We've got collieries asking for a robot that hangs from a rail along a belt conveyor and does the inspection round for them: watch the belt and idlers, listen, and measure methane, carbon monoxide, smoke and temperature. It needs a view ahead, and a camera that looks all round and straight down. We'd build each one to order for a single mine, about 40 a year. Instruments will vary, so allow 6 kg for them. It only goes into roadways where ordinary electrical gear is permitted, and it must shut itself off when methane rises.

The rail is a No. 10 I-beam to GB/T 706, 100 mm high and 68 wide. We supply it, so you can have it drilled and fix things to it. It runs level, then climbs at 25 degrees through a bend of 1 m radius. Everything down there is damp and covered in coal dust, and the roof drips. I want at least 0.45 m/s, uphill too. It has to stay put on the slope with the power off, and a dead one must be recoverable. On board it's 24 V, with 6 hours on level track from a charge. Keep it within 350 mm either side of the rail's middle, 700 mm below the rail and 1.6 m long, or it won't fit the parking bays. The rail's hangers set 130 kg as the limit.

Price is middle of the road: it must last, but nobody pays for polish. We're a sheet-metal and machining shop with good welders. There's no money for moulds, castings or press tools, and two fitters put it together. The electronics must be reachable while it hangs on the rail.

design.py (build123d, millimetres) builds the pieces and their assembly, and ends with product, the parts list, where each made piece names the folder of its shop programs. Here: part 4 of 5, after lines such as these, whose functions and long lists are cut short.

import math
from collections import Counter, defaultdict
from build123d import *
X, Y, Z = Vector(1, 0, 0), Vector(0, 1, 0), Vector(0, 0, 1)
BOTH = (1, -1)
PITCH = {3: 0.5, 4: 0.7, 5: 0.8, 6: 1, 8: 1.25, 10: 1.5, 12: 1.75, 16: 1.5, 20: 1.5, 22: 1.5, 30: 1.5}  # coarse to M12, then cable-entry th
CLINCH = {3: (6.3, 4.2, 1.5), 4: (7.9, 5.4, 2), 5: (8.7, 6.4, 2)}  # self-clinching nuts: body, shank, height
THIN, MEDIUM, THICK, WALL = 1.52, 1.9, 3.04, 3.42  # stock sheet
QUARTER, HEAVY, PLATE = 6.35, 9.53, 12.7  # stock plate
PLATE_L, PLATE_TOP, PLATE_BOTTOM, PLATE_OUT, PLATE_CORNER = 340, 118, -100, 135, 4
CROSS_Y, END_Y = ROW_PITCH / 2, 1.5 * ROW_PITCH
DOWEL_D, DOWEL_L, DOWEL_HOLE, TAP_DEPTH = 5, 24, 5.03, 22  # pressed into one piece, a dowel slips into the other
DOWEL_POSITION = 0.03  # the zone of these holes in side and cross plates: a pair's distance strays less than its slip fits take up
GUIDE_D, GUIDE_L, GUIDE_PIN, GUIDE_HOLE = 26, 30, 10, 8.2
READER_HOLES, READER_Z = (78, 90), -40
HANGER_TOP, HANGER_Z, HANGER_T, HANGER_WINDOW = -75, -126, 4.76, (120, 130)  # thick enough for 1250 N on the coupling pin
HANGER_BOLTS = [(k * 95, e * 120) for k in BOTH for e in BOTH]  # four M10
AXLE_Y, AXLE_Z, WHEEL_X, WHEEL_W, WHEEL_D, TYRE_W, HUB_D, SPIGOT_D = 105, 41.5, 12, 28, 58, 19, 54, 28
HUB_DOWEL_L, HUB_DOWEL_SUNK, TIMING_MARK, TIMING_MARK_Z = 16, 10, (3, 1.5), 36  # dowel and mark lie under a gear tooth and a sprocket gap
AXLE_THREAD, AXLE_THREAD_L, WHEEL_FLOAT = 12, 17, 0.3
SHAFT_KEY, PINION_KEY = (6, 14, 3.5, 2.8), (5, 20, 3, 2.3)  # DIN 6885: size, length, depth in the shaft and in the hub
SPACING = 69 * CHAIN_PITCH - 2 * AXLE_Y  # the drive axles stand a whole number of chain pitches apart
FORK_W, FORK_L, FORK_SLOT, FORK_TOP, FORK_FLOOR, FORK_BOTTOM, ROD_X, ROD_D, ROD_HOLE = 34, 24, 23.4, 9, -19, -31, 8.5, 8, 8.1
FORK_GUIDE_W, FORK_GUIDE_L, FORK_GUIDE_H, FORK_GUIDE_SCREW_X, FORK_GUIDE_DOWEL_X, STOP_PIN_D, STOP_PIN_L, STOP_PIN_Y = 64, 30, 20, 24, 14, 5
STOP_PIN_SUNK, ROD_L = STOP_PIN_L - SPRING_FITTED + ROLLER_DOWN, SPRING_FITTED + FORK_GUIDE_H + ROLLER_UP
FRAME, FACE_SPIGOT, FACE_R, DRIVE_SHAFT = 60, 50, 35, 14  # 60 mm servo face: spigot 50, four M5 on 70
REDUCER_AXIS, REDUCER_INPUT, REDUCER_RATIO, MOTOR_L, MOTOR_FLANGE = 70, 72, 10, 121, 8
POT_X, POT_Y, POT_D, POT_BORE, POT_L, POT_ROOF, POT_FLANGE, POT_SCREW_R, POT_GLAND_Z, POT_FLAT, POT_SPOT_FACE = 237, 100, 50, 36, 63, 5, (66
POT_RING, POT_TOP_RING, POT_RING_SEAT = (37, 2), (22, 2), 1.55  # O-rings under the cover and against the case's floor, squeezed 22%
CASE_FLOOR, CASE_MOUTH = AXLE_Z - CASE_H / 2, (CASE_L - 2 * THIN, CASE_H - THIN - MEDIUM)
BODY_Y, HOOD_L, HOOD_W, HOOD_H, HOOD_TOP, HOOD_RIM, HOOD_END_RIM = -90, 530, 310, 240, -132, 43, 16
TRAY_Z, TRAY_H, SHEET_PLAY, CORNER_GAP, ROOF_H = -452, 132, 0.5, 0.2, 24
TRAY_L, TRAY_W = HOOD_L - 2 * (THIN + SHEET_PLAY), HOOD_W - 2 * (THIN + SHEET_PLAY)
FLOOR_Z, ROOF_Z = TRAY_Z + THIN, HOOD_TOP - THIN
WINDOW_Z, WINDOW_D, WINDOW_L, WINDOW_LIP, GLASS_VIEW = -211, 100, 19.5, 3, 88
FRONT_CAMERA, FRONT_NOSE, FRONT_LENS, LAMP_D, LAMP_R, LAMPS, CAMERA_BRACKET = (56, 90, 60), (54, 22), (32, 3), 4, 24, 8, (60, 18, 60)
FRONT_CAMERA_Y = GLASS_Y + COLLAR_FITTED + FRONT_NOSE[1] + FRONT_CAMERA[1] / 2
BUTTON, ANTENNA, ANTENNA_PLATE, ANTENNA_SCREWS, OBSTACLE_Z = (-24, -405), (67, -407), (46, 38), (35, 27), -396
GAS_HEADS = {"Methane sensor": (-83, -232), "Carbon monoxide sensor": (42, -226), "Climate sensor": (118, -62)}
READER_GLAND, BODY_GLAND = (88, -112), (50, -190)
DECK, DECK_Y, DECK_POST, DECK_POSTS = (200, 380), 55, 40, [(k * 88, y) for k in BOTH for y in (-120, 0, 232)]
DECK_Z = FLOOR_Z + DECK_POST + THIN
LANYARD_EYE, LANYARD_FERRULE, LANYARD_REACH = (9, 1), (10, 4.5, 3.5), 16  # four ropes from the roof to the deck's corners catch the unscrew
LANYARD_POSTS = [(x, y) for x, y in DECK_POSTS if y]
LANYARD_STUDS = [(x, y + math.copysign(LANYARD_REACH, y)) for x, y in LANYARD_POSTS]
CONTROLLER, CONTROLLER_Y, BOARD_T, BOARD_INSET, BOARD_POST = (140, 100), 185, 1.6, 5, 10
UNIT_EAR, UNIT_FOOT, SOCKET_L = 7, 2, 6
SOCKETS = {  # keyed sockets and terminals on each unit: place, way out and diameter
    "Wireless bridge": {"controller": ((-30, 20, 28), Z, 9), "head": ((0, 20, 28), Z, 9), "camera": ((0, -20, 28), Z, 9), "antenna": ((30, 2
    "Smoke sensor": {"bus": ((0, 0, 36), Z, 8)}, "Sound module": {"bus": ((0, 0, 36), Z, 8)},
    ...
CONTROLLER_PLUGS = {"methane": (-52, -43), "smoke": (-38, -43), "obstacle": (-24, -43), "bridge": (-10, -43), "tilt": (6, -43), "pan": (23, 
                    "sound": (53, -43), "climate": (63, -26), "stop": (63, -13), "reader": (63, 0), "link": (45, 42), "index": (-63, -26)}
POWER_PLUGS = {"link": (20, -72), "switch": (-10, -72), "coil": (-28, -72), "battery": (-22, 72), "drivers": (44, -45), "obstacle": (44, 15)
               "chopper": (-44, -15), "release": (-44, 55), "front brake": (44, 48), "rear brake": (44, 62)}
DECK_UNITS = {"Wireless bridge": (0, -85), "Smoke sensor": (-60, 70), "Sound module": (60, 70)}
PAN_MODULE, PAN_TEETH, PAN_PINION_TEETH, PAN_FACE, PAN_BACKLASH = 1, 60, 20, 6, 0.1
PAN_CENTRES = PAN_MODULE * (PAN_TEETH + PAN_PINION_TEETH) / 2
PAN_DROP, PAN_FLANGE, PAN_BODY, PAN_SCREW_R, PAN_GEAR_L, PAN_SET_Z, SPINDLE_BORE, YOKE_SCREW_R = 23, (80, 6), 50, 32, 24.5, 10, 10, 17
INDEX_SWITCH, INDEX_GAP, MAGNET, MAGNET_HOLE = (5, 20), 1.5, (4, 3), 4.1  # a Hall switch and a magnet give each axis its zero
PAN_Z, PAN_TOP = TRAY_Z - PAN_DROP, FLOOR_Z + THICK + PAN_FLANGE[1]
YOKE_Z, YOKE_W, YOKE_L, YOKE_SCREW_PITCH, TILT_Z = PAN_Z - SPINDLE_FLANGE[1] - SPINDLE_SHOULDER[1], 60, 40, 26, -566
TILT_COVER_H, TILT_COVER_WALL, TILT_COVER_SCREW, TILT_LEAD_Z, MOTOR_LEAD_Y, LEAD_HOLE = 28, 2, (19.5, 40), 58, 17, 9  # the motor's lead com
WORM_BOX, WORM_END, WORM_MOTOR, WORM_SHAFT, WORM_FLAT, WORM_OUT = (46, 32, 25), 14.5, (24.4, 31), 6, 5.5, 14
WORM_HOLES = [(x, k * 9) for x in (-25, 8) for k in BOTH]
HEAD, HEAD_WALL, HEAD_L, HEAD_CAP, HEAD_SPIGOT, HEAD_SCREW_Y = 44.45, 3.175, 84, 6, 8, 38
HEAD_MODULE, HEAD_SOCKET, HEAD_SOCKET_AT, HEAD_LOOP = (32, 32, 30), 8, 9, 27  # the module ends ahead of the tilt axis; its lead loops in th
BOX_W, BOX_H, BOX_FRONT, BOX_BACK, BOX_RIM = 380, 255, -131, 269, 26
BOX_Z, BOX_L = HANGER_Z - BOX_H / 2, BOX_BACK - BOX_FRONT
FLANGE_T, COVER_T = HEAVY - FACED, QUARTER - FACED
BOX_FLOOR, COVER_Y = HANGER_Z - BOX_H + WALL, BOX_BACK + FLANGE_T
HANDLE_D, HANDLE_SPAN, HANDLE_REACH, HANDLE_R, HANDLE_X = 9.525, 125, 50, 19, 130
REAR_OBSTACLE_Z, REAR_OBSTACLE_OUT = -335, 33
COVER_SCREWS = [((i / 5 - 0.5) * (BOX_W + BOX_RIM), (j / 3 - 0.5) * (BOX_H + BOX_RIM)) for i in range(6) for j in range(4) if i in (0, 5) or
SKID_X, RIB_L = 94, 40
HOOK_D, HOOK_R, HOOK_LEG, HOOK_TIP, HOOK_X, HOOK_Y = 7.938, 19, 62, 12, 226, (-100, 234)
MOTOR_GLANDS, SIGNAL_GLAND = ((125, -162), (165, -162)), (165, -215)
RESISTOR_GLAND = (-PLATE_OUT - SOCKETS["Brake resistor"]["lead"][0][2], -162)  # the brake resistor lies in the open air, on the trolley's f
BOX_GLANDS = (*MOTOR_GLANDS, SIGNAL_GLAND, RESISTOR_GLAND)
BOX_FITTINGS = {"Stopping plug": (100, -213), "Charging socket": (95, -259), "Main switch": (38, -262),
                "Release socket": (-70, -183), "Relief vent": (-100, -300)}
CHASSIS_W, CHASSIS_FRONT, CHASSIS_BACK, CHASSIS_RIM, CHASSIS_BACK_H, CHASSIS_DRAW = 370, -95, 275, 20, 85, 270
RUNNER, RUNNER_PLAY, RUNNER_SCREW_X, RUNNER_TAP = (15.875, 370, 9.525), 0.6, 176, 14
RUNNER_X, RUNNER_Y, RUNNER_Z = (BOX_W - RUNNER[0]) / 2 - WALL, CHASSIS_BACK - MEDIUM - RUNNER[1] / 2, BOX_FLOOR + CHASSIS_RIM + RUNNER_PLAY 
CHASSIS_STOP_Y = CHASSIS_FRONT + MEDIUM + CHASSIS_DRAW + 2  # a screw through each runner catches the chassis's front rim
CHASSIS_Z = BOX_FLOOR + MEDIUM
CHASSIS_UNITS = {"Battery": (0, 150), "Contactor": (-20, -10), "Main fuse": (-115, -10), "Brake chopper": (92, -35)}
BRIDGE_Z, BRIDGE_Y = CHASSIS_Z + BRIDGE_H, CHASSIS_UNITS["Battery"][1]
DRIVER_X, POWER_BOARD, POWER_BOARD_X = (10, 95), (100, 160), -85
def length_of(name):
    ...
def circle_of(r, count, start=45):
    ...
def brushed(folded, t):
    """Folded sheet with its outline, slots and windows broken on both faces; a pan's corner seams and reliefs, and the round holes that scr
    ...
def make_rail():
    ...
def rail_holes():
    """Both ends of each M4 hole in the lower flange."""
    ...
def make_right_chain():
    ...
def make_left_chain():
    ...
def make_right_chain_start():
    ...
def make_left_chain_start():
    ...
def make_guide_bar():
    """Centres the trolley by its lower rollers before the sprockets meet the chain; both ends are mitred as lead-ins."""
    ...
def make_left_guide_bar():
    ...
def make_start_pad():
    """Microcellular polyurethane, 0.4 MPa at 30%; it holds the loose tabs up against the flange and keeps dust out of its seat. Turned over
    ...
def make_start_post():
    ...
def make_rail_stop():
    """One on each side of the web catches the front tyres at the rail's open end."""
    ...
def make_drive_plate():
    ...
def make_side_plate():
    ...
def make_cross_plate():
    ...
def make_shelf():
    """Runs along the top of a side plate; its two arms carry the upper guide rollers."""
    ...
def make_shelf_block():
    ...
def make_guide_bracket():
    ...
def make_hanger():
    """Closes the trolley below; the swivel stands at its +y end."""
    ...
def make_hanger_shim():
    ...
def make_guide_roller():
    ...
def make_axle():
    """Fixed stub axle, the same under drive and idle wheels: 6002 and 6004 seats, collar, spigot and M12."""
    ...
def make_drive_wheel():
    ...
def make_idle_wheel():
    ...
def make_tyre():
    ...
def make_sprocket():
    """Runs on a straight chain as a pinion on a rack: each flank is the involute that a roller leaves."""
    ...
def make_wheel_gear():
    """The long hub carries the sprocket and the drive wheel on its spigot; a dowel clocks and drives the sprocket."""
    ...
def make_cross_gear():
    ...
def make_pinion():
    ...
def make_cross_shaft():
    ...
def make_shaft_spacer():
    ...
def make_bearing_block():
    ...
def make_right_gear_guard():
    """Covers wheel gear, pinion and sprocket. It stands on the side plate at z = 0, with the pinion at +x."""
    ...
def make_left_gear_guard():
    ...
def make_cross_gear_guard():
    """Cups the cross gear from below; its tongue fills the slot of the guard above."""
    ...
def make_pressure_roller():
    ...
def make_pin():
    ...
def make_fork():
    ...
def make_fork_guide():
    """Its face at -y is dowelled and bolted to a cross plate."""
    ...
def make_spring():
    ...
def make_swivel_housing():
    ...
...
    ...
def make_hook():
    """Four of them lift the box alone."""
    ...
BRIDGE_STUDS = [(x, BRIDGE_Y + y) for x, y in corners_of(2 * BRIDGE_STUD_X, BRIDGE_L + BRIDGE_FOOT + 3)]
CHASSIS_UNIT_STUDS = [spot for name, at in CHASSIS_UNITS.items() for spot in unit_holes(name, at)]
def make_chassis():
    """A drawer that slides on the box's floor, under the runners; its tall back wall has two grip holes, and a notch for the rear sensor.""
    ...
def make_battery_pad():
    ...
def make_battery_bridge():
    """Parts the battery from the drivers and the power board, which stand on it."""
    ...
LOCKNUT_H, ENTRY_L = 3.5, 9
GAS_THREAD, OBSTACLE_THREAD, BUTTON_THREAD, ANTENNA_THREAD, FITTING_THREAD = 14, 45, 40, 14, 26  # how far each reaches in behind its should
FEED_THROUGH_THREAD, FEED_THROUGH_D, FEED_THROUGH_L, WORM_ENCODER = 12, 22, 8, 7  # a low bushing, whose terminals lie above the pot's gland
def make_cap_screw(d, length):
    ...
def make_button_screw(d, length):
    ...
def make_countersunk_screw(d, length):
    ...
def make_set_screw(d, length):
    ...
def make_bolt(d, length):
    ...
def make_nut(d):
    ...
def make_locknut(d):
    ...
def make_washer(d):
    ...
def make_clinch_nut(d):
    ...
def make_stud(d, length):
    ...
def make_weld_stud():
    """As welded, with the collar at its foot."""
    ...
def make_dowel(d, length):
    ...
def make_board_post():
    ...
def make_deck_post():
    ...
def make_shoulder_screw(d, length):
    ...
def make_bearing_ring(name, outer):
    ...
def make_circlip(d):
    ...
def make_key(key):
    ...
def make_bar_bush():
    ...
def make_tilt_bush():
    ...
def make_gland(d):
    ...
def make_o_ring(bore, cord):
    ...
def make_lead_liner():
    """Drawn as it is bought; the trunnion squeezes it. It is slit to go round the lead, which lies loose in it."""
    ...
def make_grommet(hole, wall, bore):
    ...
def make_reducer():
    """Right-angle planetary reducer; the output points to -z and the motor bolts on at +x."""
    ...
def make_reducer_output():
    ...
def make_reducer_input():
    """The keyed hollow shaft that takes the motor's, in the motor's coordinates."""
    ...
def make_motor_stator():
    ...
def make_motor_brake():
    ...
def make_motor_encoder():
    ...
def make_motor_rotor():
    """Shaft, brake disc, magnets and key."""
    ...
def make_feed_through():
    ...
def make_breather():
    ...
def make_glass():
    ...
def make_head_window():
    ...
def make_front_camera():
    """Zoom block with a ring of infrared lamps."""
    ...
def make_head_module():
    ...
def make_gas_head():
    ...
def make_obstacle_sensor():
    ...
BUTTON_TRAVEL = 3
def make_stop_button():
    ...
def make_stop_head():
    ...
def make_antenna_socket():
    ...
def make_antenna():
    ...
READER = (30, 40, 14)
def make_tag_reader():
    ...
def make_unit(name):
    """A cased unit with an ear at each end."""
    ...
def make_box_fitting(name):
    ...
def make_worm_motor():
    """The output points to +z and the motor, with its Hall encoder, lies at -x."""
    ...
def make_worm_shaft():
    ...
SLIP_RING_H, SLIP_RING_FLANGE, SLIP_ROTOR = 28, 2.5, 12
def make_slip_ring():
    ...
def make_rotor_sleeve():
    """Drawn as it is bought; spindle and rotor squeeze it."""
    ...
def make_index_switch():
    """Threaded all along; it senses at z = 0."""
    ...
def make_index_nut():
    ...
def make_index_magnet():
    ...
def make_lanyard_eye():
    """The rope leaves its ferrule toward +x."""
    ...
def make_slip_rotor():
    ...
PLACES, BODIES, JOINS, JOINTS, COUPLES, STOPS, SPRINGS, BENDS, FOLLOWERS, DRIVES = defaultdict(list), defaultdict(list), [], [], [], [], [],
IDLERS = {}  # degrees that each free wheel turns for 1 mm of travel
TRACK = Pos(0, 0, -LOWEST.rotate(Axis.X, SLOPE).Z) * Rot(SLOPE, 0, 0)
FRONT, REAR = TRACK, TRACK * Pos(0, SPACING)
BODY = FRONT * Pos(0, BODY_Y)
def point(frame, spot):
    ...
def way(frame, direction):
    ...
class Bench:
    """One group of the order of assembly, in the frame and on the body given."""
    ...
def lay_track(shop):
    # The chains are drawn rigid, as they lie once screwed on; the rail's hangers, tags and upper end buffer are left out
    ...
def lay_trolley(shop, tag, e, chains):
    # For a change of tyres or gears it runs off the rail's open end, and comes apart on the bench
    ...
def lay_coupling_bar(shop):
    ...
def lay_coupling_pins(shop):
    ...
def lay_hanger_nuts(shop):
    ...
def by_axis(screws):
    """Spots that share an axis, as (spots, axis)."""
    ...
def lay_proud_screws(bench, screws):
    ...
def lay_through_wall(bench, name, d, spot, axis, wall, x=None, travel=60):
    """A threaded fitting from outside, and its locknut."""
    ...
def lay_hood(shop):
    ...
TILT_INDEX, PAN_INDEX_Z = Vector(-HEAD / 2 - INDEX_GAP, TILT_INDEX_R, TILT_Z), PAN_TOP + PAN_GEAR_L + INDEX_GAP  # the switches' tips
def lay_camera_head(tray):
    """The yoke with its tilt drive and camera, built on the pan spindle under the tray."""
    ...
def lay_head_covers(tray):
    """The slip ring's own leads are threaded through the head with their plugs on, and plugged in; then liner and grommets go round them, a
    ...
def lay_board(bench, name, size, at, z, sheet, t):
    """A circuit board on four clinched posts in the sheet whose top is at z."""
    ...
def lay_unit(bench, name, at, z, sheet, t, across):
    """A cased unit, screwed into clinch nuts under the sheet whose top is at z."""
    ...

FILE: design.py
def lay_tray(shop):
    bench, side = Bench(BODY, shop.body), TRAY_W / 2
    tray = bench.one("Tray", (0, 0, TRAY_Z), Z, X)
    bench.one("Floor doubler", (0, 0, FLOOR_Z), Z, X, travel=140, join=(tray, "weld"))
    for spots, axis in by_axis(side_screws(-THIN)[1]):
        bench.fit("Clinch nut M5", spots, -axis, travel=10, join=(tray, "press"))
    bench.fit("Clinch nut M3", [(side - THIN, y, z) for y, z in antenna_screws()], -X, travel=10, join=(tray, "press"))
    for name, (x, y) in GAS_HEADS.items():
        lay_through_wall(bench, name, 20, (x, y, TRAY_Z), -Z, THIN)
    lay_through_wall(bench, "Obstacle sensor", 30, (0, -TRAY_L / 2, OBSTACLE_Z), -Y, THIN, Z)
    button = bench.put([bench.copy("Stop button", (side, *BUTTON), X), bench.copy("Stop head", (side, *BUTTON), X, body="stop button")], X, 60)
    bench.joint("stop button", (side, *BUTTON), -X, kind="slide", range=[0, BUTTON_TRAVEL], holds_by=button[::-1])
    bench.one("Locknut M22", (side - THIN, *BUTTON), -X, travel=50)
    mount = Bench(BODY, shop.body)
    mount.one("Antenna plate", (side, *ANTENNA), X, Y)
    mount.put([mount.copy(name, (side + THICK, *ANTENNA), X, Y) for name in ("Antenna socket", "Antenna")], X)
    mount.one("Locknut M16", (side, *ANTENNA), -X)
    bench.take(mount, "antenna", X, 30)
    bench.fit("Button screw M3x6", [(side + THICK, y, z) for y, z in antenna_screws()], X)
    sleeve, gear = lay_camera_head(bench)
    bench.fit("Deck post", [(x, y, FLOOR_Z) for x, y in DECK_POSTS], travel=140)
    bench.fit("Button screw M4x8", [(x, y, TRAY_Z) for x, y in DECK_POSTS], -Z)  # bedded in sealant, which isn't drawn
    top, face = Bench(BODY, shop.body), Vector(0, PAN_CENTRES, DECK_Z)
    deck = top.one("Deck", (0, 0, DECK_Z - THIN), Z, X)
    top.fit("Clinch nut M3", [(x, y, DECK_Z - THIN) for x, y in SLIP_RING_SCREWS], -Z, travel=10, join=(deck, "press"))
    top.one("Clinch nut M5", (*PAN_INDEX, DECK_Z - THIN), -Z, travel=10, join=(deck, "press"))
    top.one("Index switch", (*PAN_INDEX, PAN_INDEX_Z))
    top.one("Index nut", (*PAN_INDEX, DECK_Z - THIN - CLINCH[5][2]), -Z, travel=15)
    lay_board(top, "Controller board", CONTROLLER, (0, CONTROLLER_Y), DECK_Z, deck, THIN)
    for name, at in DECK_UNITS.items():
        lay_unit(top, name, at, DECK_Z, deck, THIN, name != "Wireless bridge")
    turns, flat = top.joint("pan pinion", face, Z), (-Y).rotate(Axis.Z, 180 / PAN_PINION_TEETH)
    motor = top.put([top.copy("Pan motor", face, -Z, -Y), top.copy("Pan motor shaft", face, -Z, flat, turns)], Z)
    top.fit("Button screw M3x6", [(x, y, DECK_Z - THIN) for x, y in PAN_MOTOR_HOLES], -Z)
    foot = Vector(0, PAN_CENTRES, PAN_TOP + PAN_GEAR_L - PAN_FACE)
    pinion = top.one("Pan pinion", foot, Z, flat, -Z, body=turns)
    top.one("Set screw M3x5", foot + Z * PAN_PINION_SET_Z + flat * (WORM_FLAT - WORM_SHAFT / 2 + 5), flat, travel=10, body=turns)
    bench.take(top, "deck", Z, 130)
    bench.fit("Button screw M4x8", [(x, y, DECK_Z) for x, y in DECK_POSTS if (x, y) not in LANYARD_POSTS], travel=110)
    for x, y in LANYARD_POSTS:
        bench.one("Lanyard eye", (x, y, DECK_Z), Z, Y * -y, travel=110)
        bench.one("Button screw M4x10", (x, y, DECK_Z + LANYARD_EYE[1]), travel=110)
    rotor = bench.put([bench.copy("Slip ring", (0, 0, DECK_Z), Z, X), bench.copy("Slip ring rotor", (0, 0, DECK_Z), body="pan")], Z, 110)[1]
    JOINS.append([rotor, sleeve, "press"])
    bench.fit("Button screw M3x6", [(x, y, DECK_Z + SLIP_RING_FLANGE) for x, y in SLIP_RING_SCREWS], travel=110)
    lay_head_covers(bench)
    COUPLES.append({"follows": turns, "drive": "pan", "ratio": -PAN_TEETH / PAN_PINION_TEETH, "between": [pinion, gear]})
    DRIVES.append({"joint": "pan", "by": motor, "rated": 1.3, "peak": 3, "speed": 48, "brake": True})
    shop.take(bench, "tray", -Z, 160)
    last = Bench(BODY, shop.body)
    lay_proud_screws(last, side_screws(THIN + SHEET_PLAY)[1])
    shop.steps += last.steps


def lay_chassis(box):
    bench = Bench(REAR, box.body)
    chassis = bench.one("Chassis", (0, 0, BOX_FLOOR), Z, X)
    bench.fit("Clinch stud M4x10", [(x, y, BOX_FLOOR) for x, y in BRIDGE_STUDS + CHASSIS_UNIT_STUDS], side=-Z, join=(chassis, "press"))
    for name, at in CHASSIS_UNITS.items():
        bench.one(name, (*at, CHASSIS_Z), Z, X, travel=250)
    bench.fit("Nut M4", [(x, y, CHASSIS_Z + UNIT_FOOT) for x, y in CHASSIS_UNIT_STUDS], travel=130)
    top = Bench(REAR, box.body)
    bridge = top.one("Battery bridge", (0, BRIDGE_Y, CHASSIS_Z), Z, X)
    lay_board(top, "Power board", POWER_BOARD, (POWER_BOARD_X, BRIDGE_Y), BRIDGE_Z, bridge, MEDIUM)
    for x in DRIVER_X:
        lay_unit(top, "Servo driver", (x, BRIDGE_Y), BRIDGE_Z, bridge, MEDIUM, True)
    top.one("Battery pad", (0, BRIDGE_Y, BRIDGE_Z - MEDIUM), -Z, X, travel=130, join=(bridge, "glue"))
    bench.take(top, "battery bridge", Z, 250)
    bench.fit("Nut M4", [(x, y, CHASSIS_Z + MEDIUM) for x, y in BRIDGE_STUDS], travel=170)
    box.take(bench, "chassis", Y, 400)  # the leads from the box's front are long enough to be plugged in while it stands drawn out
    box.fit("Cap screw M4x20", [(k * RUNNER_SCREW_X, CHASSIS_STOP_Y, RUNNER_Z + RUNNER[2] / 2) for k in BOTH], side=[Z * 80, Y * 130])
    box.fit("Button screw M4x10", [(k * RUNNER_SCREW_X, CHASSIS_BACK, RUNNER_Z) for k in BOTH], Y)


def lay_cover(box):
    bench, outside = Bench(REAR, box.body), COVER_Y + COVER_T
    cover = bench.one("Box cover", (0, outside, BOX_Z), -Y, X)
    bench.fit("Cover handle", [(k * HANDLE_X, outside, BOX_Z) for k in BOTH], Y, Z, join=(cover, "weld"))
    sensor, spot = Bench(REAR, box.body), Vector(0, outside, REAR_OBSTACLE_Z)
    sensor.one("Obstacle sensor", spot + Y * REAR_OBSTACLE_OUT, Y, Z)
    sensor.one("Locknut M30", spot, Y, Z, -Y)
    bench.take(sensor, "rear sensor", Y)
    bench.one("Locknut M30", spot - Y * COVER_T, -Y, Z)
    box.take(bench, "cover", Y, 60)
    box.fit("Cap screw M6x16", [(x, outside, BOX_Z + z) for x, z in COVER_SCREWS], Y)


def lay_box(shop):
    bench, middle, bottom = Bench(REAR, shop.body), (BOX_FRONT + WALL + BOX_BACK) / 2, HANGER_Z - BOX_H
    shell = bench.one("Box shell", (0, middle, bottom), Z, X)
    for k in BOTH:
        bench.one("Runner", (k * RUNNER_X, RUNNER_Y, RUNNER_Z), k * Z, k * X, Z, 240, join=(shell, "weld"))  # stitched along its upper edge
    top = bench.one("Box top", (0, middle, HANGER_Z - WALL), Z, X, join=(shell, "weld"))  # TIG throughout
    for name, y, out in (("Box front", BOX_FRONT + WALL, -Y), ("Box flange", BOX_BACK, Y)):
        end = bench.one(name, (0, y, BOX_Z), out, X, join=(shell, "weld"))
        JOINS.append([end, top, "weld"])
    bench.fit("Skid", [(k * SKID_X - QUARTER / 2, (BOX_FRONT + BOX_BACK) / 2, bottom - BOX_RIM / 2) for k in BOTH], X, Y, -Z, join=(shell, "weld"))
    for k in BOTH:
        JOINS.append([bench.one("Box rib", (k * BOX_W / 2, BOX_BACK, BOX_Z + k * WALL / 2), -k * Z, k * X, k * X, join=(shell, "weld")), end, "weld"])
        bench.fit("Hook", [(k * HOOK_X, y, HANGER_Z + HOOK_D / 2) for y in HOOK_Y], Z, k * X, join=(top, "weld"))
    bench.fit("Weld stud M10x20", [(x, y, HANGER_Z) for x, y in HANGER_BOLTS], join=(top, "weld"))
    for x, z in BOX_GLANDS:
        lay_through_wall(bench, "Gland M16", 16, (x, BOX_FRONT, z), -Y, WALL, X)
    for name, (x, z) in BOX_FITTINGS.items():
        lay_through_wall(bench, name, 20, (x, BOX_FRONT, z), -Y, WALL, X)
    lay_chassis(bench)
    lay_cover(bench)
    shop.take(bench, "box", -Z, 60)
    lay_hanger_nuts(shop)
    shop.one("Brake resistor", (-PLATE_OUT, 0, AXLE_Z), -X, Y)  # on heat-sink paste: the trolley's aluminium frame is its heat sink
    shop.fit("Cap screw M4x10", [(-PLATE_OUT - UNIT_FOOT, y, z) for y, z in unit_holes("Brake resistor", (0, AXLE_Z))], -X)


def lay_robot():
    # Nuts have nylon inserts; the M8 nuts, the set screws and all screws in tapped holes take medium threadlocker. The gears are greased.
    track, front, rear = Bench(TRACK, "track"), Bench(FRONT, "front travel"), Bench(REAR, "rear travel")
    front.steps = rear.steps = track.steps
    chains = lay_track(track)
    lay_trolley(front, "front", -1, chains)
    lay_coupling_bar(front)
    lay_trolley(rear, "rear", 1, chains)
    loop = lay_coupling_pins(front)
    lay_hood(front)
    lay_tray(front)
    lay_box(rear)
    return track.steps, loop


# ---- Cables
CABLE_BEND = 4  # bend radius, in diameters


def cable(d, finish, frame, corners, bodies, bend=CABLE_BEND):
    """A cable through the corners, each rounded; bodies names what carries each straight run, the last name the rest."""
    corners, through = [Vector(*corner) for corner in corners], []
    runs = [b - a for a, b in zip(corners, corners[1:])]
    cuts = [0, *(bend * d * math.tan(math.radians(a.get_angle(b)) / 2) for a, b in zip(runs, runs[1:])), 0]
    for n, run in enumerate(runs):
        along, body = run.normalized(), bodies[min(n, len(bodies) - 1)]
        ends = [corners[n] + along * cuts[n], corners[n + 1] - along * cuts[n + 1]]
        through += [[body, point(frame, end), way(frame, along)] for end in ends[:2 if (ends[1] - ends[0]).dot(along) > 1 else 1]]
    return {"d": d, "finish": finish, "through": through}


def socket(name, key, at, z, across=False):
    """The mouth of a unit's socket."""
    spot, out, _ = SOCKETS[name][key]
    return (Vector(*spot) + out * SOCKET_L).rotate(Axis.Z, 90 * across) + Vector(*at, z)


def level(spot, z):
    return Vector(spot.X, spot.Y, z)


def arch(start, end, z):
    """Up from one terminal, across at the height z and down to the other."""
    return [start, level(start, z), level(end, z), end]

def body_cables():
    """The blue link, and the instruments' leads in the sensor body and its camera head."""
    low, high, board = DECK_Z + 64, DECK_Z + 84, DECK_Z - THIN + BOARD_POST + BOARD_T
    plug = {name: Vector(x, CONTROLLER_Y + y, board) for name, (x, y) in CONTROLLER_PLUGS.items()}
    unit = lambda name, key: socket(name, key, DECK_UNITS[name], DECK_Z)
    gas = {name: Vector(x, y, TRAY_Z + GAS_THREAD) for name, (x, y) in GAS_HEADS.items()}
    slip, pan = Vector(0, 0, DECK_Z + SLIP_RING_H), Vector(0, PAN_CENTRES + WORM_BOX[0] - WORM_END + WORM_MOTOR[1] + WORM_ENCODER, DECK_Z + WORM_BOX[2] / 2)
    obstacle, stop = Vector(0, OBSTACLE_THREAD - TRAY_L / 2, OBSTACLE_Z), Vector(TRAY_W / 2 - BUTTON_THREAD, *BUTTON)
    antenna, camera = Vector(TRAY_W / 2 + THICK - ANTENNA_THREAD, *ANTENNA), Vector(0, FRONT_CAMERA_Y + FRONT_CAMERA[1] / 2, WINDOW_Z)
    reader, gland = Vector(READER_GLAND[0], -END_Y - PLATE / 2 - READER[2] - BODY_Y, READER_Z - 24), Vector(*READER_GLAND, ROOF_Z - 50)
    leads = [(4, arch(plug["methane"], gas["Methane sensor"], high)), (4, arch(plug["monoxide"], gas["Carbon monoxide sensor"], high)),
             (4, arch(plug["climate"], gas["Climate sensor"], high)), (3, arch(plug["smoke"], unit("Smoke sensor", "bus"), low)),
             (3, arch(plug["sound"], unit("Sound module", "bus"), low)), (4, arch(plug["bridge"], unit("Wireless bridge", "controller"), low)),
             (3, arch(plug["tilt"], slip + Y * 3, low)), (3, arch(unit("Wireless bridge", "head"), slip - Y * 3, low)),
             (3, arch(plug["pan"], pan + Y * 12, low - 20) + [pan]), (4, arch(plug["obstacle"], obstacle + Y * 30, high) + [obstacle]),
             (4, arch(plug["stop"], stop - X * 20, low) + [stop]), (3, arch(unit("Wireless bridge", "antenna"), antenna - X * 22, low) + [antenna]),
             (2, arch(plug["index"], Vector(*PAN_INDEX, PAN_INDEX_Z + INDEX_SWITCH[1]), low - 12)),
             (4, [camera, camera + Y * 130, camera + Y * 130 - Z * 70, level(unit("Wireless bridge", "camera"), WINDOW_Z - 70), unit("Wireless bridge", "camera")])]
    cables = [cable(d, "black rubber", BODY, corners, ["front travel"]) for d, corners in leads]
    cables.append(cable(4, "#5a6a9a rubber", BODY, [reader, level(gland, reader.Z), gland, level(plug["reader"], gland.Z), plug["reader"]], ["front travel"]))
    rotor, lead, can = Vector(1.6, 0, DECK_Z - SLIP_ROTOR), TILT_Z + TILT_LEAD_Z, -YOKE_W / 2 - THICK - WORM_BOX[2] / 2
    encoder, switch = Vector(can, 0, TILT_Z + WORM_BOX[0] - WORM_END + WORM_MOTOR[1] + WORM_ENCODER), TILT_INDEX - X * INDEX_SWITCH[1]
    module = Vector(-HEAD_SOCKET_AT, HEAD_SPIGOT + HEAD_MODULE[2] + SOCKET_L - HEAD_L / 2, TILT_Z + HEAD_SOCKET_AT)
    coil = [(HEAD_SOCKET_AT, 0, TILT_Z), (HEAD_SOCKET_AT, HEAD_LOOP, TILT_Z), (module.X, HEAD_LOOP, module.Z), module]
    # The camera's lead, four fine PTFE cores, is plugged in at mid tilt and lies loose from rotor to socket: 68 degrees either way twist 280 mm of it
    cables += [  # through the hollow trunnion to the camera; past the tilt motor's can to its encoder end, where the index switch's lead joins it
        cable(2.8, "black rubber", BODY, [rotor, level(rotor, lead), (HEAD + 4, 0, lead), (HEAD + 4, 0, TILT_Z), (HEAD / 2, 0, TILT_Z), *coil], ["pan"] * 4 + ["tilt"], 3.2),
        cable(2.8, "black rubber", BODY, [(-rotor.X, 0, rotor.Z), (-rotor.X, 0, lead), (-22, -MOTOR_LEAD_Y, lead), (can, -MOTOR_LEAD_Y, lead), encoder + Vector(0, -MOTOR_LEAD_Y, 8.5), encoder + Z * 8.5, encoder], ["pan"], 3),
        cable(1.6, "black rubber", BODY, [switch, switch - X * 12, switch + Vector(-12, 0, 28), switch + Vector(-12, -9, 37), level(switch, encoder.Z + 6) + Vector(-12, -9, 0), encoder + Vector(0, 5, 6), encoder + Y * 5], ["pan"], 3)]
    for (x, y), stud in zip(LANYARD_POSTS, LANYARD_STUDS):  # they let the tray down 160, short of where its leads come taut
        out, inward, ferrule = X * math.copysign(1, x), Y * math.copysign(1, -y), LANYARD_FERRULE[2] / 2
        top, foot = Vector(*stud, ROOF_Z - MEDIUM - ferrule) + out * LANYARD_REACH, Vector(x, y, DECK_Z + ferrule) + inward * LANYARD_REACH
        cables.append(cable(2, "stainless steel", BODY, [top, top + out * 20, foot + out * 36 + inward * 145 + Z * 150, foot + inward * 25, foot], ["front travel"]))
    box = Vector(SIGNAL_GLAND[0], SPACING - BODY_Y + BOX_FRONT, SIGNAL_GLAND[1])
    hood, out = Vector(BODY_GLAND[0], HOOD_L / 2, BODY_GLAND[1]), box - Y * 77
    slack = [hood + step for step in (Vector(20, 225, 35), Vector(-95, 195, 35), Vector(-95, 105, -5), Y * 90)]  # for the track's bends
    link = [out, *slack, hood - Y * 150, hood - Y * 150 - Z * 100, level(plug["link"], hood.Z - 100), plug["link"]]  # and a loop that lets the tray down
    socket_, over = power_plug("link"), BRIDGE_Z + 60
    loop = [socket_, level(socket_, over), (socket_.X, 4, over), (-165, 4, over), (-165, -75, SIGNAL_GLAND[1]), (SIGNAL_GLAND[0], -75, SIGNAL_GLAND[1])]  # and one for the chassis's draw
    return cables + [cable(9, "#2a55c8 rubber", BODY, [Vector(*spot) + Y * (SPACING - BODY_Y) for spot in loop] + link, ["rear travel"] * (len(loop) + 1) + ["front travel"])]


def power_plug(name):
    return Vector(POWER_BOARD_X + POWER_PLUGS[name][0], BRIDGE_Y + POWER_PLUGS[name][1], BRIDGE_Z - MEDIUM + BOARD_POST + BOARD_T)


def driver(n, key):
    return socket("Servo driver", key, (DRIVER_X[n], BRIDGE_Y), BRIDGE_Z, True)


def motor_cables():
    """From each driver's plug to its pot, with a loop in the box for the chassis's draw, and from the pot's feed-through up to the motor."""
    cables, plugs = [], [driver(n, "motor") for n in range(2)]
    loops = ([(plugs[0].X, -8, plugs[0].Z), (-140, -8, -145), (-140, -82, -145), (MOTOR_GLANDS[0][0], -82, MOTOR_GLANDS[0][1])],
             [(plugs[1].X, 20, plugs[1].Z), (plugs[1].X, 20, -150), (-70, 20, -150), (-70, -55, -162), (MOTOR_GLANDS[1][0], -55, MOTOR_GLANDS[1][1])])
    for (x, z), plug, inside, (tag, e, middle, finish) in zip(MOTOR_GLANDS, plugs, loops, (("front", -1, 0, "#7a2a3a rubber"), ("rear", 1, SPACING, "#34408c rubber"))):
        pot, inside = Vector(POT_X, middle - e * POT_Y, CASE_FLOOR - POT_GLAND_Z), [Vector(*spot) + Y * SPACING for spot in (plug, *inside, (x, BOX_FRONT - 67, z))]
        slack = [pot + step for step in (Vector(-40, 310, -80), Vector(-125, 265, -25), Vector(-125, 165, -25), Y * 125)] if e < 0 else [pot - Y * 95]  # for the track's bends
        mouth = pot - Y * e * (POT_FLAT - ENTRY_L)
        cables.append(cable(9, finish, FRONT, [*inside, *slack, mouth], ["rear travel"] * len(inside) + [f"{tag} travel"]))
        for across, up, reach in ((2.4, 0, 0), (-2.4, 0, 0), (0, 2.4, -3), (0, -2.4, 4)):  # the sheath ends in the gland; three phases and the bundled small cores rise to their terminals
            turn = pot + Vector(across, e * reach, up)
            cables.append(cable(3.2, "black rubber", FRONT, [mouth + Vector(across, 0, up), turn, level(turn, CASE_FLOOR - POT_ROOF - FEED_THROUGH_L)], [f"{tag} travel"], 3.2))
        foot = level(pot, CASE_FLOOR - POT_ROOF + FEED_THROUGH_THREAD)
        loop = [foot + Vector(x, e * y, z) for x, y, z in ((4, 6, 0), (38, 6, 73), (38, 170, 73), (6, 170, 29), (6, 2, 29))]  # lets the case come off
        cables.append(cable(8, "black rubber", FRONT, loop, [f"{tag} travel"], 3.2))
    return cables


def box_cables():
    over, plug = BRIDGE_Z + 50, {name: power_plug(name) for name in POWER_PLUGS}
    unit = lambda name, key: socket(name, key, CHASSIS_UNITS[name], CHASSIS_Z)
    beside = lambda key: [unit("Battery", key), unit("Battery", key) + SOCKETS["Battery"][key][1] * 25]
    panel = lambda name: [(BOX_FITTINGS[name][0], BOX_FRONT + FITTING_THREAD + y, BOX_FITTINGS[name][1]) for y in (0, 26)]
    fuse, chopper, heater = unit("Main fuse", "in"), unit("Brake chopper", "minus"), unit("Brake chopper", "resistor")
    side, gauge, switch, release = beside("chopper")[1], beside("data")[1], plug["switch"], plug["release"]
    sensor = Vector(0, COVER_Y + COVER_T + REAR_OBSTACLE_OUT - OBSTACLE_THREAD, REAR_OBSTACLE_Z)
    (along, down, _), (x, z) = SOCKETS["Brake resistor"]["lead"][0], RESISTOR_GLAND
    outside = [(x, along, AXLE_Z - down - SOCKET_L), (x, along, -36), (x, -200, -36), (x, -200, z)]
    leads = [(6, "red rubber", beside("plus") + [beside("plus")[1] - Y * 60, level(fuse, CHASSIS_Z + 90), fuse]),
             (6, "red rubber", arch(unit("Main fuse", "out"), unit("Contactor", "in"), CHASSIS_Z + 90)),
             (4, "red rubber", arch(unit("Contactor", "chopper"), unit("Brake chopper", "plus"), CHASSIS_Z + 82)),
             (4, "black rubber", beside("chopper") + [(side.X, chopper.Y, side.Z), level(chopper, side.Z), chopper]),
             (3, "black rubber", arch(unit("Brake chopper", "fault"), plug["chopper"], over + 16)),
             (4, "black rubber", beside("board") + arch(beside("board")[1], plug["battery"], over)[1:]),
             (4, "black rubber", arch(unit("Contactor", "coil"), plug["coil"], over - 6)),
             (5, "black rubber", arch(plug["drivers"], driver(0, "in") + Y * 30, over + 7) + [driver(0, "in")]),
             (4, "black rubber", [driver(0, "out"), driver(0, "out") + Y * 20, driver(1, "in") + Y * 20, driver(1, "in")]),
             (4, "black rubber", [driver(1, "out"), driver(1, "out") + Y * 20, (gauge.X, driver(1, "out").Y + 20, driver(1, "out").Z), (gauge.X, gauge.Y + 40, gauge.Z)] + beside("data")[::-1]),
             # the loops in these five let the chassis be drawn out, and the cover be lifted off and unplugged
             (7, "black rubber", outside + [(x, -93, z), (x, -93, -345), (0, -93, -345), (0, -93, -285), (heater.X, -110, -285), level(heater, -285), heater]),
             (4, "black rubber", panel("Release socket") + [(70, -79, -183), (70, -35, -183), (release.X, -35, -180), level(release, -180), release]),
             (5, "black rubber", panel("Main switch") + [(-150, -79, -262), (-150, -38, -258), (15, -38, -258), (15, -38, -217), (switch.X, -38, -217), level(switch, -221), switch]),
             (6, "black rubber", panel("Charging socket") + [(-90, -66, -280), (-90, -66, -329), (side.X, -66, -314)] + beside("charge")[::-1]),
             (4, "black rubber", [sensor, sensor - Y * 17, level(sensor - Y * 17, -170), (150, sensor.Y - 17, -170), (150, plug["obstacle"].Y, -170), level(plug["obstacle"], -170), plug["obstacle"]])]
    for n, tag in enumerate(("front", "rear")):
        lead = lambda key, reach: [driver(n, key) - Y * reach, driver(n, key)]
        leads += [(6, "red rubber", [unit("Contactor", tag), unit("Contactor", tag) + Z * 45] + lead("plus", 36)),
                  (6, "black rubber", beside(tag) + [beside(tag)[1] - Y * 85] + lead("minus", 55)),
                  (3, "black rubber", arch(plug[f"{tag} brake"], driver(n, "brake") + Y * 13, over - 5 + 18 * n) + [driver(n, "brake")])]
    return [cable(d, finish, REAR, corners, ["rear travel"]) for d, finish, corners in leads]


def travelled(mm):
    return {"front travel": mm, **{name: round(mm * rate, 1) for name, rate in IDLERS.items()}}


def copies(name, shape):
    return [place * shape for place in PLACES[name]]


def thread(d, start, end, male=False):
    return {"male": male, "d": d, "pitch": PITCH[d], "from": list(start), "to": list(end)}


def entry(d, length, male=True):
    """A cable-entry thread of 1.5 pitch that runs from z = 0."""
    return [{**thread(d, (0, 0, 0), (0, 0, length), male), "pitch": 1.5}]


def dowel_holes(d, spots):
    """The tolerances of a plate whose dowel holes are reamed at close positions."""
    return {"general": "ISO 2768-mK", "features": [{"at": list(spot), "d": d, "size": "H7", "position": DOWEL_POSITION} for spot in spots]}


def made(folder, material, finish, **more):
    return {"folder": folder, "material": material, "finish": finish, **more}


def bought(name, material, finish, grams, threads=None):
    return {"bought": name, "material": material, "finish": finish, "grams": grams, **({"threads": threads} if threads else {})}


CHAIN_NAME = "roller chain 08B-1, straight plates, {}-hand bent attachments, 241 pitches"
REDUCER_NAME = "right-angle planetary gearbox, 60 mm frame, 10:1, 16 N m, 26 N m peak"
MOTOR_NAME = "brushless servo motor, 60 mm frame, 24 V 400 W, 1.27 N m, 3000 rpm, with 1.5 N m spring brake and encoder"
PAN_MOTOR_NAME = "worm gear motor 12 V 30 rpm, 0.5 N m, 46 x 32, with Hall encoder"
TILT_MOTOR_NAME = "worm gear motor 12 V 10 rpm, 1 N m, 46 x 32, with Hall encoder"
STOP_NAME = "latching emergency stop button 22 mm, 28 mm head, 2 NC, 30 V 3 A"
ANTENNA_NAME = "elbow whip antenna 2.4 GHz with N bulkhead socket"
REDUCER_THREADS = [hole for a, b in circle_of(FACE_R, 4) for hole in
                   (thread(5, (a, b, 0), (a, b, 10)), thread(5, (REDUCER_INPUT, a, REDUCER_AXIS + b), (REDUCER_INPUT - 11, a, REDUCER_AXIS + b)))]

if __name__ == "__main__":
    order, coupling_pin = lay_robot()
    assembly = Compound(children=[
        *copies("Guide bar", make_guide_bar()),  # Guide bar
        *copies("Left guide bar", make_left_guide_bar()),  # Left guide bar
        *copies("Start pad", make_start_pad()),  # Start pad
        *copies("Start post", make_start_post()),  # Start post
        *copies("Rail stop", make_rail_stop()),  # Rail stop
        *copies("Drive plate", make_drive_plate()),  # Drive plate
        *copies("Side plate", make_side_plate()),  # Side plate
        *copies("Cross plate", make_cross_plate()),  # Cross plate
        *copies("Shelf", make_shelf()),  # Shelf
        *copies("Shelf block", make_shelf_block()),  # Shelf block
        *copies("Guide bracket", make_guide_bracket()),  # Guide bracket
        *copies("Hanger", brushed(make_hanger(), HANGER_T)),  # Hanger
        *copies("Hanger shim", make_hanger_shim()),  # Hanger shim
        *copies("Guide roller", make_guide_roller()),  # Guide roller
        *copies("Axle", make_axle()),  # Axle
        *copies("Drive wheel", make_drive_wheel()),  # Drive wheel
        *copies("Idle wheel", make_idle_wheel()),  # Idle wheel
        *copies("Tyre", make_tyre()),  # Tyre
        *copies("Sprocket", make_sprocket()),  # Sprocket
        *copies("Wheel gear", make_wheel_gear()),  # Wheel gear
        *copies("Cross gear", make_cross_gear()),  # Cross gear
        *copies("Pinion", make_pinion()),  # Pinion
        *copies("Cross shaft", make_cross_shaft()),  # Cross shaft
        *copies("Shaft spacer", make_shaft_spacer()),  # Shaft spacer
        *copies("Bearing block", make_bearing_block()),  # Bearing block
        *copies("Right gear guard", make_right_gear_guard()),  # Right gear guard
        *copies("Left gear guard", make_left_gear_guard()),  # Left gear guard
        *copies("Cross gear guard", make_cross_gear_guard()),  # Cross gear guard
        *copies("Pressure roller", make_pressure_roller()),  # Pressure roller
        *copies("Pin", make_pin()),  # Pin
        *copies("Fork", make_fork()),  # Fork
        *copies("Fork guide", make_fork_guide()),  # Fork guide
        *copies("Spring", make_spring()),  # Spring
        *copies("Swivel housing", make_swivel_housing()),  # Swivel housing
        *copies("Clevis", make_clevis()),  # Clevis
        *copies("Coupling bar", make_coupling_bar()),  # Coupling bar
        *copies("Case wall", brushed(make_case_wall(), THIN)),  # Case wall
        *copies("Case top", make_case_top()),  # Case top
        *copies("Case floor", make_case_floor()),  # Case floor
        *copies("Case flange", make_case_flange()),  # Case flange
        *copies("Case gasket", make_case_gasket()),  # Case gasket
        *copies("Terminal pot", make_terminal_pot()),  # Terminal pot
        *copies("Pot cover", make_pot_cover()),  # Pot cover
        *copies("Hood", brushed(make_hood(), THIN)),  # Hood
        *copies("Roof", make_roof()),  # Roof
        *copies("Roof seal", make_roof_seal()),  # Roof seal
        *copies("Tray", brushed(make_tray(), THIN)),  # Tray
        *copies("Hanger pad", make_hanger_pad()),  # Hanger pad
        *copies("Screw sleeve", make_screw_sleeve()),  # Screw sleeve
        *copies("Floor doubler", make_floor_doubler()),  # Floor doubler
        *copies("Filter mat", make_filter_mat()),  # Filter mat
        *copies("Window spacer", make_window_spacer()),  # Window spacer
        *copies("Window ring", make_window_ring()),  # Window ring
        *copies("Window gasket", make_window_gasket()),  # Window gasket
        *copies("Window clamp", make_window_clamp()),  # Window clamp
        *copies("Lens collar", make_lens_collar()),  # Lens collar
        *copies("Camera bracket", make_camera_bracket()),  # Camera bracket
        *copies("Antenna plate", make_antenna_plate()),  # Antenna plate
        *copies("Deck", make_deck()),  # Deck
        *copies("Controller board", make_controller_board()),  # Controller board
        *copies("Power board", make_power_board()),  # Power board
        *copies("Pan housing", make_pan_housing()),  # Pan housing
        *copies("Pan spindle", make_pan_spindle()),  # Pan spindle
        *copies("Pan gear", make_pan_gear()),  # Pan gear
        *copies("Pan pinion", make_pan_pinion()),  # Pan pinion
        *copies("Yoke", make_yoke()),  # Yoke
        *copies("Bush arm", make_bush_arm()),  # Bush arm
        *copies("Motor arm", make_motor_arm()),  # Motor arm
        *copies("Tilt cover", make_tilt_cover()),  # Tilt cover
        *copies("Camera case", make_camera_case()),  # Camera case
        *copies("Camera front", make_camera_front()),  # Camera front
        *copies("Camera back", make_camera_back()),  # Camera back
        *copies("Tilt hub", make_tilt_hub()),  # Tilt hub
        *copies("Trunnion", make_trunnion()),  # Trunnion
        *copies("Box shell", brushed(make_box_shell(), WALL)),  # Box shell
        *copies("Box top", make_box_top()),  # Box top
        *copies("Box front", make_box_front()),  # Box front
        *copies("Box flange", make_box_flange()),  # Box flange
        *copies("Box cover", make_box_cover()),  # Box cover
        *copies("Cover handle", make_cover_handle()),  # Cover handle
        *copies("Runner", make_runner()),  # Runner
        *copies("Box rib", make_box_rib()),  # Box rib
        *copies("Skid", make_skid()),  # Skid
        *copies("Hook", make_hook()),  # Hook
        *copies("Chassis", make_chassis()),  # Chassis
        *copies("Battery bridge", make_battery_bridge()),  # Battery bridge
        *copies("Battery pad", make_battery_pad()),  # Battery pad
        *copies("Rail", make_rail()),  # Rail
        *copies("Right chain", make_right_chain()),  # Right chain
        *copies("Right chain start", make_right_chain_start()),  # Right chain start
        *copies("Left chain", make_left_chain()),  # Left chain
        *copies("Left chain start", make_left_chain_start()),  # Left chain start
        *copies("Reducer", make_reducer()),  # Reducer
        *copies("Reducer output", make_reducer_output()),  # Reducer output
        *copies("Reducer input", make_reducer_input()),  # Reducer input
        *copies("Motor stator", make_motor_stator()),  # Motor stator
        *copies("Motor brake", make_motor_brake()),  # Motor brake
        *copies("Motor encoder", make_motor_encoder()),  # Motor encoder
        *copies("Motor rotor", make_motor_rotor()),  # Motor rotor
        *copies("Pan motor", make_worm_motor()),  # Pan motor
        *copies("Pan motor shaft", make_worm_shaft()),  # Pan motor shaft
        *copies("Tilt motor", make_worm_motor()),  # Tilt motor
        *copies("Tilt motor shaft", make_worm_shaft()),  # Tilt motor shaft
        *copies("Slip ring", make_slip_ring()),  # Slip ring
        *copies("Slip ring rotor", make_slip_rotor()),  # Slip ring rotor
        *copies("Rotor sleeve", make_rotor_sleeve()),  # Rotor sleeve
        *copies("Index switch", make_index_switch()),  # Index switch
        *copies("Index nut", make_index_nut()),  # Index nut
        *copies("Index magnet", make_index_magnet()),  # Index magnet
        *copies("Battery", make_unit("Battery")),  # Battery
        *copies("Main fuse", make_unit("Main fuse")),  # Main fuse
        *copies("Contactor", make_unit("Contactor")),  # Contactor
        *copies("Brake chopper", make_unit("Brake chopper")),  # Brake chopper
        *copies("Brake resistor", make_unit("Brake resistor")),  # Brake resistor
        *copies("Servo driver", make_unit("Servo driver")),  # Servo driver
        *copies("Wireless bridge", make_unit("Wireless bridge")),  # Wireless bridge
        *copies("Smoke sensor", make_unit("Smoke sensor")),  # Smoke sensor
        *copies("Sound module", make_unit("Sound module")),  # Sound module
        *copies("Front camera", make_front_camera()),  # Front camera
        *copies("Camera module", make_head_module()),  # Camera module
        *copies("Window glass", make_glass()),  # Window glass
        *copies("Visible window", make_head_window()),  # Visible window
        *copies("Thermal window", make_head_window()),  # Thermal window
        *copies("Methane sensor", make_gas_head()),  # Methane sensor
        *copies("Carbon monoxide sensor", make_gas_head()),  # Carbon monoxide sensor
        *copies("Climate sensor", make_gas_head()),  # Climate sensor
        *copies("Obstacle sensor", make_obstacle_sensor()),  # Obstacle sensor
        *copies("Tag reader", make_tag_reader()),  # Tag reader
        *copies("Stop button", make_stop_button()),  # Stop button
        *copies("Stop head", make_stop_head()),  # Stop head
        *copies("Antenna socket", make_antenna_socket()),  # Antenna socket
        *copies("Antenna", make_antenna()),  # Antenna
        *copies("Stopping plug", make_box_fitting("Stopping plug")),  # Stopping plug
        *copies("Charging socket", make_box_fitting("Charging socket")),  # Charging socket
        *copies("Main switch", make_box_fitting("Main switch")),  # Main switch
        *copies("Release socket", make_box_fitting("Release socket")),  # Release socket
        *copies("Relief vent", make_box_fitting("Relief vent")),  # Relief vent
        *copies("Feed-through", make_feed_through()),  # Feed-through
        *copies("Breather", make_breather()),  # Breather
        *copies("Gland M12", make_gland(12)),  # Gland M12
        *copies("Gland M16", make_gland(16)),  # Gland M16
        *copies("Locknut M12", make_locknut(12)),  # Locknut M12
        *copies("Locknut M16", make_locknut(16)),  # Locknut M16
        *copies("Locknut M20", make_locknut(20)),  # Locknut M20
        *copies("Locknut M22", make_locknut(22)),  # Locknut M22
        *copies("Locknut M30", make_locknut(30)),  # Locknut M30
        *copies("Lead grommet", make_grommet(LEAD_HOLE, THICK, 3.5)),  # Lead grommet
        *copies("Lead liner", make_lead_liner()),  # Lead liner
        *copies("Lanyard eye", make_lanyard_eye()),  # Lanyard eye
        *copies("Bar bush", make_bar_bush()),  # Bar bush
        *copies("Tilt bush", make_tilt_bush()),  # Tilt bush
        *copies("Bearing 608 inner ring", make_bearing_ring("608", False)),  # Bearing 608 inner ring
        *copies("Bearing 608 outer ring", make_bearing_ring("608", True)),  # Bearing 608 outer ring
        *copies("Bearing 6002 inner ring", make_bearing_ring("6002", False)),  # Bearing 6002 inner ring
        *copies("Bearing 6002 outer ring", make_bearing_ring("6002", True)),  # Bearing 6002 outer ring
        *copies("Bearing 6004 inner ring", make_bearing_ring("6004", False)),  # Bearing 6004 inner ring
        *copies("Bearing 6004 outer ring", make_bearing_ring("6004", True)),  # Bearing 6004 outer ring
        *copies("Bearing 6805 inner ring", make_bearing_ring("6805", False)),  # Bearing 6805 inner ring
        *copies("Bearing 6805 outer ring", make_bearing_ring("6805", True)),  # Bearing 6805 outer ring
        *copies("Circlip 8", make_circlip(8)),  # Circlip 8
        *copies("Circlip 15", make_circlip(15)),  # Circlip 15
        *copies("Circlip 20", make_circlip(20)),  # Circlip 20
        *copies("Circlip 25", make_circlip(25)),  # Circlip 25
        *copies("Key 5x20", make_key(PINION_KEY)),  # Key 5x20
        *copies("Key 6x14", make_key(SHAFT_KEY)),  # Key 6x14
        *copies("Shoulder screw 10x30", make_shoulder_screw(GUIDE_PIN, GUIDE_L)),  # Shoulder screw 10x30
        *copies("Shoulder screw 8x60", make_shoulder_screw(ROD_D, ROD_L)),  # Shoulder screw 8x60
        *copies("Weld stud M10x20", make_weld_stud()),  # Weld stud M10x20
        *copies("Deck post", make_deck_post()),  # Deck post
        *copies("O-ring", make_o_ring(*POT_RING)),  # O-ring
        *copies("O-ring 22x2", make_o_ring(*POT_TOP_RING)),  # O-ring 22x2
        *copies("Board post", make_board_post()),  # Board post
        *copies("Clinch stud M4x10", make_stud(4, 10)),  # Clinch stud M4x10
        *copies("Clinch stud M4x30", make_stud(4, 30)),  # Clinch stud M4x30
        *copies("Clinch stud M5x20", make_stud(5, 20)),  # Clinch stud M5x20
        *copies("Clinch nut M3", make_clinch_nut(3)),  # Clinch nut M3
        *copies("Clinch nut M4", make_clinch_nut(4)),  # Clinch nut M4
        *copies("Clinch nut M5", make_clinch_nut(5)),  # Clinch nut M5
        *copies("Dowel 5x40", make_dowel(STOP_PIN_D, STOP_PIN_L)),  # Dowel 5x40
        *copies("Dowel 5x24", make_dowel(DOWEL_D, DOWEL_L)),  # Dowel 5x24
        *copies("Dowel 5x16", make_dowel(DOWEL_D, HUB_DOWEL_L)),  # Dowel 5x16
        *copies("Cap screw M3x30", make_cap_screw(3, 30)),  # Cap screw M3x30
        *copies("Cap screw M4x6", make_cap_screw(4, 6)),  # Cap screw M4x6

        *copies("Cap screw M4x10", make_cap_screw(4, 10)),  # Cap screw M4x10
        *copies("Cap screw M4x20", make_cap_screw(4, 20)),  # Cap screw M4x20
        *copies("Cap screw M4x25", make_cap_screw(4, 25)),  # Cap screw M4x25
        *copies("Cap screw M4x40", make_cap_screw(4, 40)),  # Cap screw M4x40
        *copies("Cap screw M5x16", make_cap_screw(5, 16)),  # Cap screw M5x16
        *copies("Cap screw M5x20", make_cap_screw(5, 20)),  # Cap screw M5x20
        *copies("Cap screw M6x16", make_cap_screw(6, 16)),  # Cap screw M6x16
        *copies("Cap screw M6x30", make_cap_screw(6, 30)),  # Cap screw M6x30
        *copies("Button screw M3x6", make_button_screw(3, 6)),  # Button screw M3x6
        *copies("Button screw M3x8", make_button_screw(3, 8)),  # Button screw M3x8
        *copies("Button screw M3x20", make_button_screw(3, 20)),  # Button screw M3x20
        *copies("Button screw M4x8", make_button_screw(4, 8)),  # Button screw M4x8
        *copies("Button screw M4x10", make_button_screw(4, 10)),  # Button screw M4x10
        *copies("Button screw M5x8", make_button_screw(5, 8)),  # Button screw M5x8
        *copies("Button screw M5x20", make_button_screw(5, 20)),  # Button screw M5x20
        *copies("Countersunk screw M4x25", make_countersunk_screw(4, 25)),  # Countersunk screw M4x25
        *copies("Set screw M3x5", make_set_screw(3, 5)),  # Set screw M3x5
        *copies("Set screw M5x6", make_set_screw(5, 6)),  # Set screw M5x6
        *copies("Set screw M5x8", make_set_screw(5, 8)),  # Set screw M5x8
        *copies("Bolt M8x30", make_bolt(8, 30)),  # Bolt M8x30
        *copies("Bolt M10x35", make_bolt(10, 35)),  # Bolt M10x35
        *copies("Bolt M10x60", make_bolt(10, 60)),  # Bolt M10x60
        *copies("Nut M4", make_nut(4)),  # Nut M4
        *copies("Nut M5", make_nut(5)),  # Nut M5
        *copies("Nut M8", make_nut(8)),  # Nut M8
        *copies("Nut M10", make_nut(10)),  # Nut M10
        *copies("Nut M12", make_nut(12)),  # Nut M12
        *copies("Washer M8", make_washer(8)),  # Washer M8
        *copies("Washer M10", make_washer(10)),  # Washer M10
        *copies("Washer M12", make_washer(12)),  # Washer M12
    ])
    product = {
        "name": "Rail-hung belt conveyor inspection robot",
        "yearly": 40,
        "pieces": {
            "Guide bar": made("guide_bar", "mild steel S235", "zinc steel"),
            "Left guide bar": made("left_guide_bar", "mild steel S235", "zinc steel"),
            "Start pad": made("start_pad", "foam", "black foam"),
            "Start post": made("start_post", "stainless steel 303", "stainless steel"),
            "Rail stop": made("rail_stop", "mild steel S235", "zinc steel"),
            "Drive plate": made("drive_plate", "aluminium 6061-T6", "aluminium"),
            "Side plate": made("side_plate", "aluminium 6061-T6", "aluminium"),
            "Cross plate": made("cross_plate", "aluminium 6061-T6", "aluminium"),
            "Shelf": made("shelf", "aluminium 6061-T6", "aluminium"),
            "Shelf block": made("shelf_block", "aluminium 6061-T6", "aluminium"),
            "Guide bracket": made("guide_bracket", "aluminium 6061-T6", "aluminium"),
            "Hanger": made("hanger", "stainless steel 304", "stainless steel"),
            "Hanger shim": made("hanger_shim", "stainless steel 304", "stainless steel"),
            "Guide roller": made("guide_roller", "acetal (POM)", "black plastic"),
            "Axle": made("axle", "alloy steel 42CrMo4", "blackened steel", threads=[thread(AXLE_THREAD, (0, 0, length_of("axle")), (0, 0, length_of("axle") - AXLE_THREAD_L), True)]),
            "Drive wheel": made("drive_wheel", "aluminium 6061-T6", "aluminium"),
            "Idle wheel": made("idle_wheel", "aluminium 6061-T6", "aluminium"),
            "Tyre": made("tyre", "TPU", "black rubber"),
            "Sprocket": made("sprocket", "alloy steel 42CrMo4", "blackened steel"),
            "Wheel gear": made("wheel_gear", "alloy steel 42CrMo4", "blackened steel"),
            "Cross gear": made("cross_gear", "alloy steel 42CrMo4", "blackened steel"),
            "Pinion": made("pinion", "alloy steel 42CrMo4", "blackened steel"),
            "Cross shaft": made("cross_shaft", "steel C45", "blackened steel"),
            "Shaft spacer": made("shaft_spacer", "stainless steel 303", "stainless steel"),
            "Bearing block": made("bearing_block", "aluminium 6061-T6", "aluminium"),
            "Right gear guard": made("right_gear_guard", "PA12", "black plastic"),
            "Left gear guard": made("left_gear_guard", "PA12", "black plastic"),
            "Cross gear guard": made("cross_gear_guard", "PA12", "black plastic"),
            "Pressure roller": made("pressure_roller", "acetal (POM)", "black plastic"),
            "Pin": made("pin", "stainless steel 303", "stainless steel"),
            "Fork": made("fork", "steel C45", "blackened steel"),
            "Fork guide": made("fork_guide", "brass C360", "brass"),
            "Spring": made("spring", "spring steel", "blackened steel"),
            "Swivel housing": made("swivel_housing", "aluminium 6061-T6", "aluminium"),
            "Clevis": made("clevis", "steel C45", "blackened steel"),
            "Coupling bar": made("coupling_bar", "mild steel S235", "blackened steel"),
            "Case wall": made("case_wall", "stainless steel 304", "stainless steel"),
            "Case top": made("case_top", "stainless steel 304", "stainless steel"),
            "Case floor": made("case_floor", "stainless steel 304", "stainless steel"),
            "Case flange": made("case_flange", "stainless steel 304", "stainless steel"),
            "Case gasket": made("case_gasket", "foam", "black foam"),
            "Terminal pot": made("terminal_pot", "stainless steel 303", "stainless steel"),
            "Pot cover": made("pot_cover", "stainless steel 304", "stainless steel"),
            "Hood": made("hood", "steel DC01", "#1c3c80 paint"),
            "Roof": made("roof", "steel DC01", "#1c3c80 paint"),
            "Tray": made("tray", "steel DC01", "#e2c414 paint"),
            "Hanger pad": made("hanger_pad", "aluminium 6061-T6", "aluminium"),
            "Screw sleeve": made("screw_sleeve", "free-cutting steel 11SMnPb30", "blackened steel"),
            "Floor doubler": made("floor_doubler", "steel DC01", "#e2c414 paint"),
            "Filter mat": made("filter_mat", "foam", "black foam"),
            "Window spacer": made("window_spacer", "stainless steel 303", "stainless steel"),
            "Window ring": made("window_ring", "aluminium 6061-T6", "black paint"),
            "Window gasket": made("window_gasket", "rubber EPDM", "black rubber"),
            "Window clamp": made("window_clamp", "stainless steel 304", "stainless steel"),
            "Lens collar": made("lens_collar", "foam", "black foam"),
            "Camera bracket": made("camera_bracket", "galvanised steel DX51D", "zinc steel"),
            "Antenna plate": made("antenna_plate", "mild steel S235", "blackened steel"),
            "Deck": made("deck", "galvanised steel DX51D", "zinc steel"),
            "Controller board": made("controller_board", "FR4", "green"),
            "Power board": made("power_board", "FR4", "green"),
            "Pan housing": made("pan_housing", "aluminium 6061-T6", "aluminium"),
            "Pan spindle": made("pan_spindle", "stainless steel 303", "stainless steel"),
            "Pan gear": made("pan_gear", "aluminium 7075-T6", "aluminium"),
            "Pan pinion": made("pan_pinion", "brass C360", "brass"),
            "Yoke": made("yoke", "aluminium 6061-T6", "aluminium"),
            "Bush arm": made("bush_arm", "aluminium 7075-T6", "aluminium"),
            "Motor arm": made("motor_arm", "aluminium 7075-T6", "aluminium"),
            "Tilt cover": made("tilt_cover", "PA12", "grey plastic"),
            "Camera case": made("camera_case", "aluminium 6063-T6", "aluminium"),
            "Camera front": made("camera_front", "aluminium 6061-T6", "aluminium"),
            "Camera back": made("camera_back", "aluminium 6061-T6", "aluminium"),
            "Tilt hub": made("tilt_hub", "stainless steel 303", "stainless steel"),
            "Trunnion": made("trunnion", "stainless steel 303", "stainless steel"),
            "Box shell": made("box_shell", "stainless steel 304", "stainless steel"),
            "Box top": made("box_top", "stainless steel 304", "stainless steel"),
            "Box front": made("box_front", "stainless steel 304", "stainless steel"),
            "Box flange": made("box_flange", "stainless steel 304", "stainless steel"),
            "Box cover": made("box_cover", "stainless steel 304", "stainless steel"),
            "Cover handle": made("cover_handle", "stainless steel 304", "stainless steel"),
            "Runner": made("runner", "stainless steel 304", "stainless steel"),
            "Box rib": made("box_rib", "stainless steel 304", "stainless steel"),
            "Skid": made("skid", "stainless steel 304", "stainless steel"),
            "Hook": made("hook", "stainless steel 304", "stainless steel"),
            "Chassis": made("chassis", "galvanised steel DX51D", "zinc steel"),
            "Battery bridge": made("battery_bridge", "galvanised steel DX51D", "zinc steel"),
            "Battery pad": made("battery_pad", "foam", "black foam"),
            "Rail": bought("hot-rolled I-beam No. 10 GB/T 706, roll-bent, drilled and tapped, 3.25 m", "mild steel S235", "#c8321e paint", 36500, [thread(4, *ends) for ends in rail_holes()]),
            "Right chain": bought(CHAIN_NAME.format("right"), "steel", "nickel", 2390),
            "Right chain start": bought(CHAIN_NAME.format("right"), "steel", "nickel", 310),
            "Left chain": bought(CHAIN_NAME.format("left"), "steel", "nickel", 2390),
            "Left chain start": bought(CHAIN_NAME.format("left"), "steel", "nickel", 310),
            "Reducer": bought(REDUCER_NAME, "aluminium", "aluminium", 1300, REDUCER_THREADS),
            "Reducer output": bought(REDUCER_NAME, "steel", "steel", 250),
            "Reducer input": bought(REDUCER_NAME, "steel", "steel", 150),
            "Motor stator": bought(MOTOR_NAME, "aluminium", "black paint", 850),
            "Motor brake": bought(MOTOR_NAME, "steel", "dark grey paint", 400),
            "Motor encoder": bought(MOTOR_NAME, "PBT-GF30", "black plastic", 60),
            "Motor rotor": bought(MOTOR_NAME, "steel", "steel", 390),
            "Pan motor": bought(PAN_MOTOR_NAME, "zinc", "zinc steel", 155, [thread(3, (x, y, 0), (x, y, -5)) for x, y in WORM_HOLES]),
            "Pan motor shaft": bought(PAN_MOTOR_NAME, "steel", "steel", 9),
            "Tilt motor": bought(TILT_MOTOR_NAME, "zinc", "zinc steel", 155, [thread(3, (x, y, 0), (x, y, -5)) for x, y in WORM_HOLES]),
            "Tilt motor shaft": bought(TILT_MOTOR_NAME, "steel", "steel", 9),
            "Slip ring": bought("capsule slip ring 22 mm, 12 ways, 2 A, with plugs on its leads", "ABS", "black plastic", 22),
            "Slip ring rotor": bought("capsule slip ring 22 mm, 12 ways, 2 A, with plugs on its leads", "ABS", "black plastic", 4),
            "Rotor sleeve": bought("silicone tube 7.5 x 12.2, cut to length", "silicone", "white rubber", 0.7),
            "Index switch": bought("Hall switch M5 x 20, 3.3 V 5 mA, open drain", "brass", "nickel", 3, [thread(INDEX_SWITCH[0], (0, 0, 0), (0, 0, INDEX_SWITCH[1]), True)]),
            "Index nut": {"bought": "ISO4035 M5", "material": "brass", "finish": "nickel"},
            "Index magnet": bought("neodymium disc magnet 4 x 3", "neodymium", "nickel", 0.3),
            "Battery": bought("LiFePO4 battery pack 25.6 V 30 Ah with protection board (BMS), thermistor, and charge gauge and cut-off over CAN, 100 A peak, fused charge and auxiliary sockets", "lithium cells", "blue plastic", 6500),
            "Main fuse": bought("bolt-down fuse 60 A 58 V DC in its holder", "PA6", "black plastic", 60),
            "Contactor": bought("sealed DC contactor 100 A, coil 24 V 3 W", "PA6", "dark grey plastic", 190),
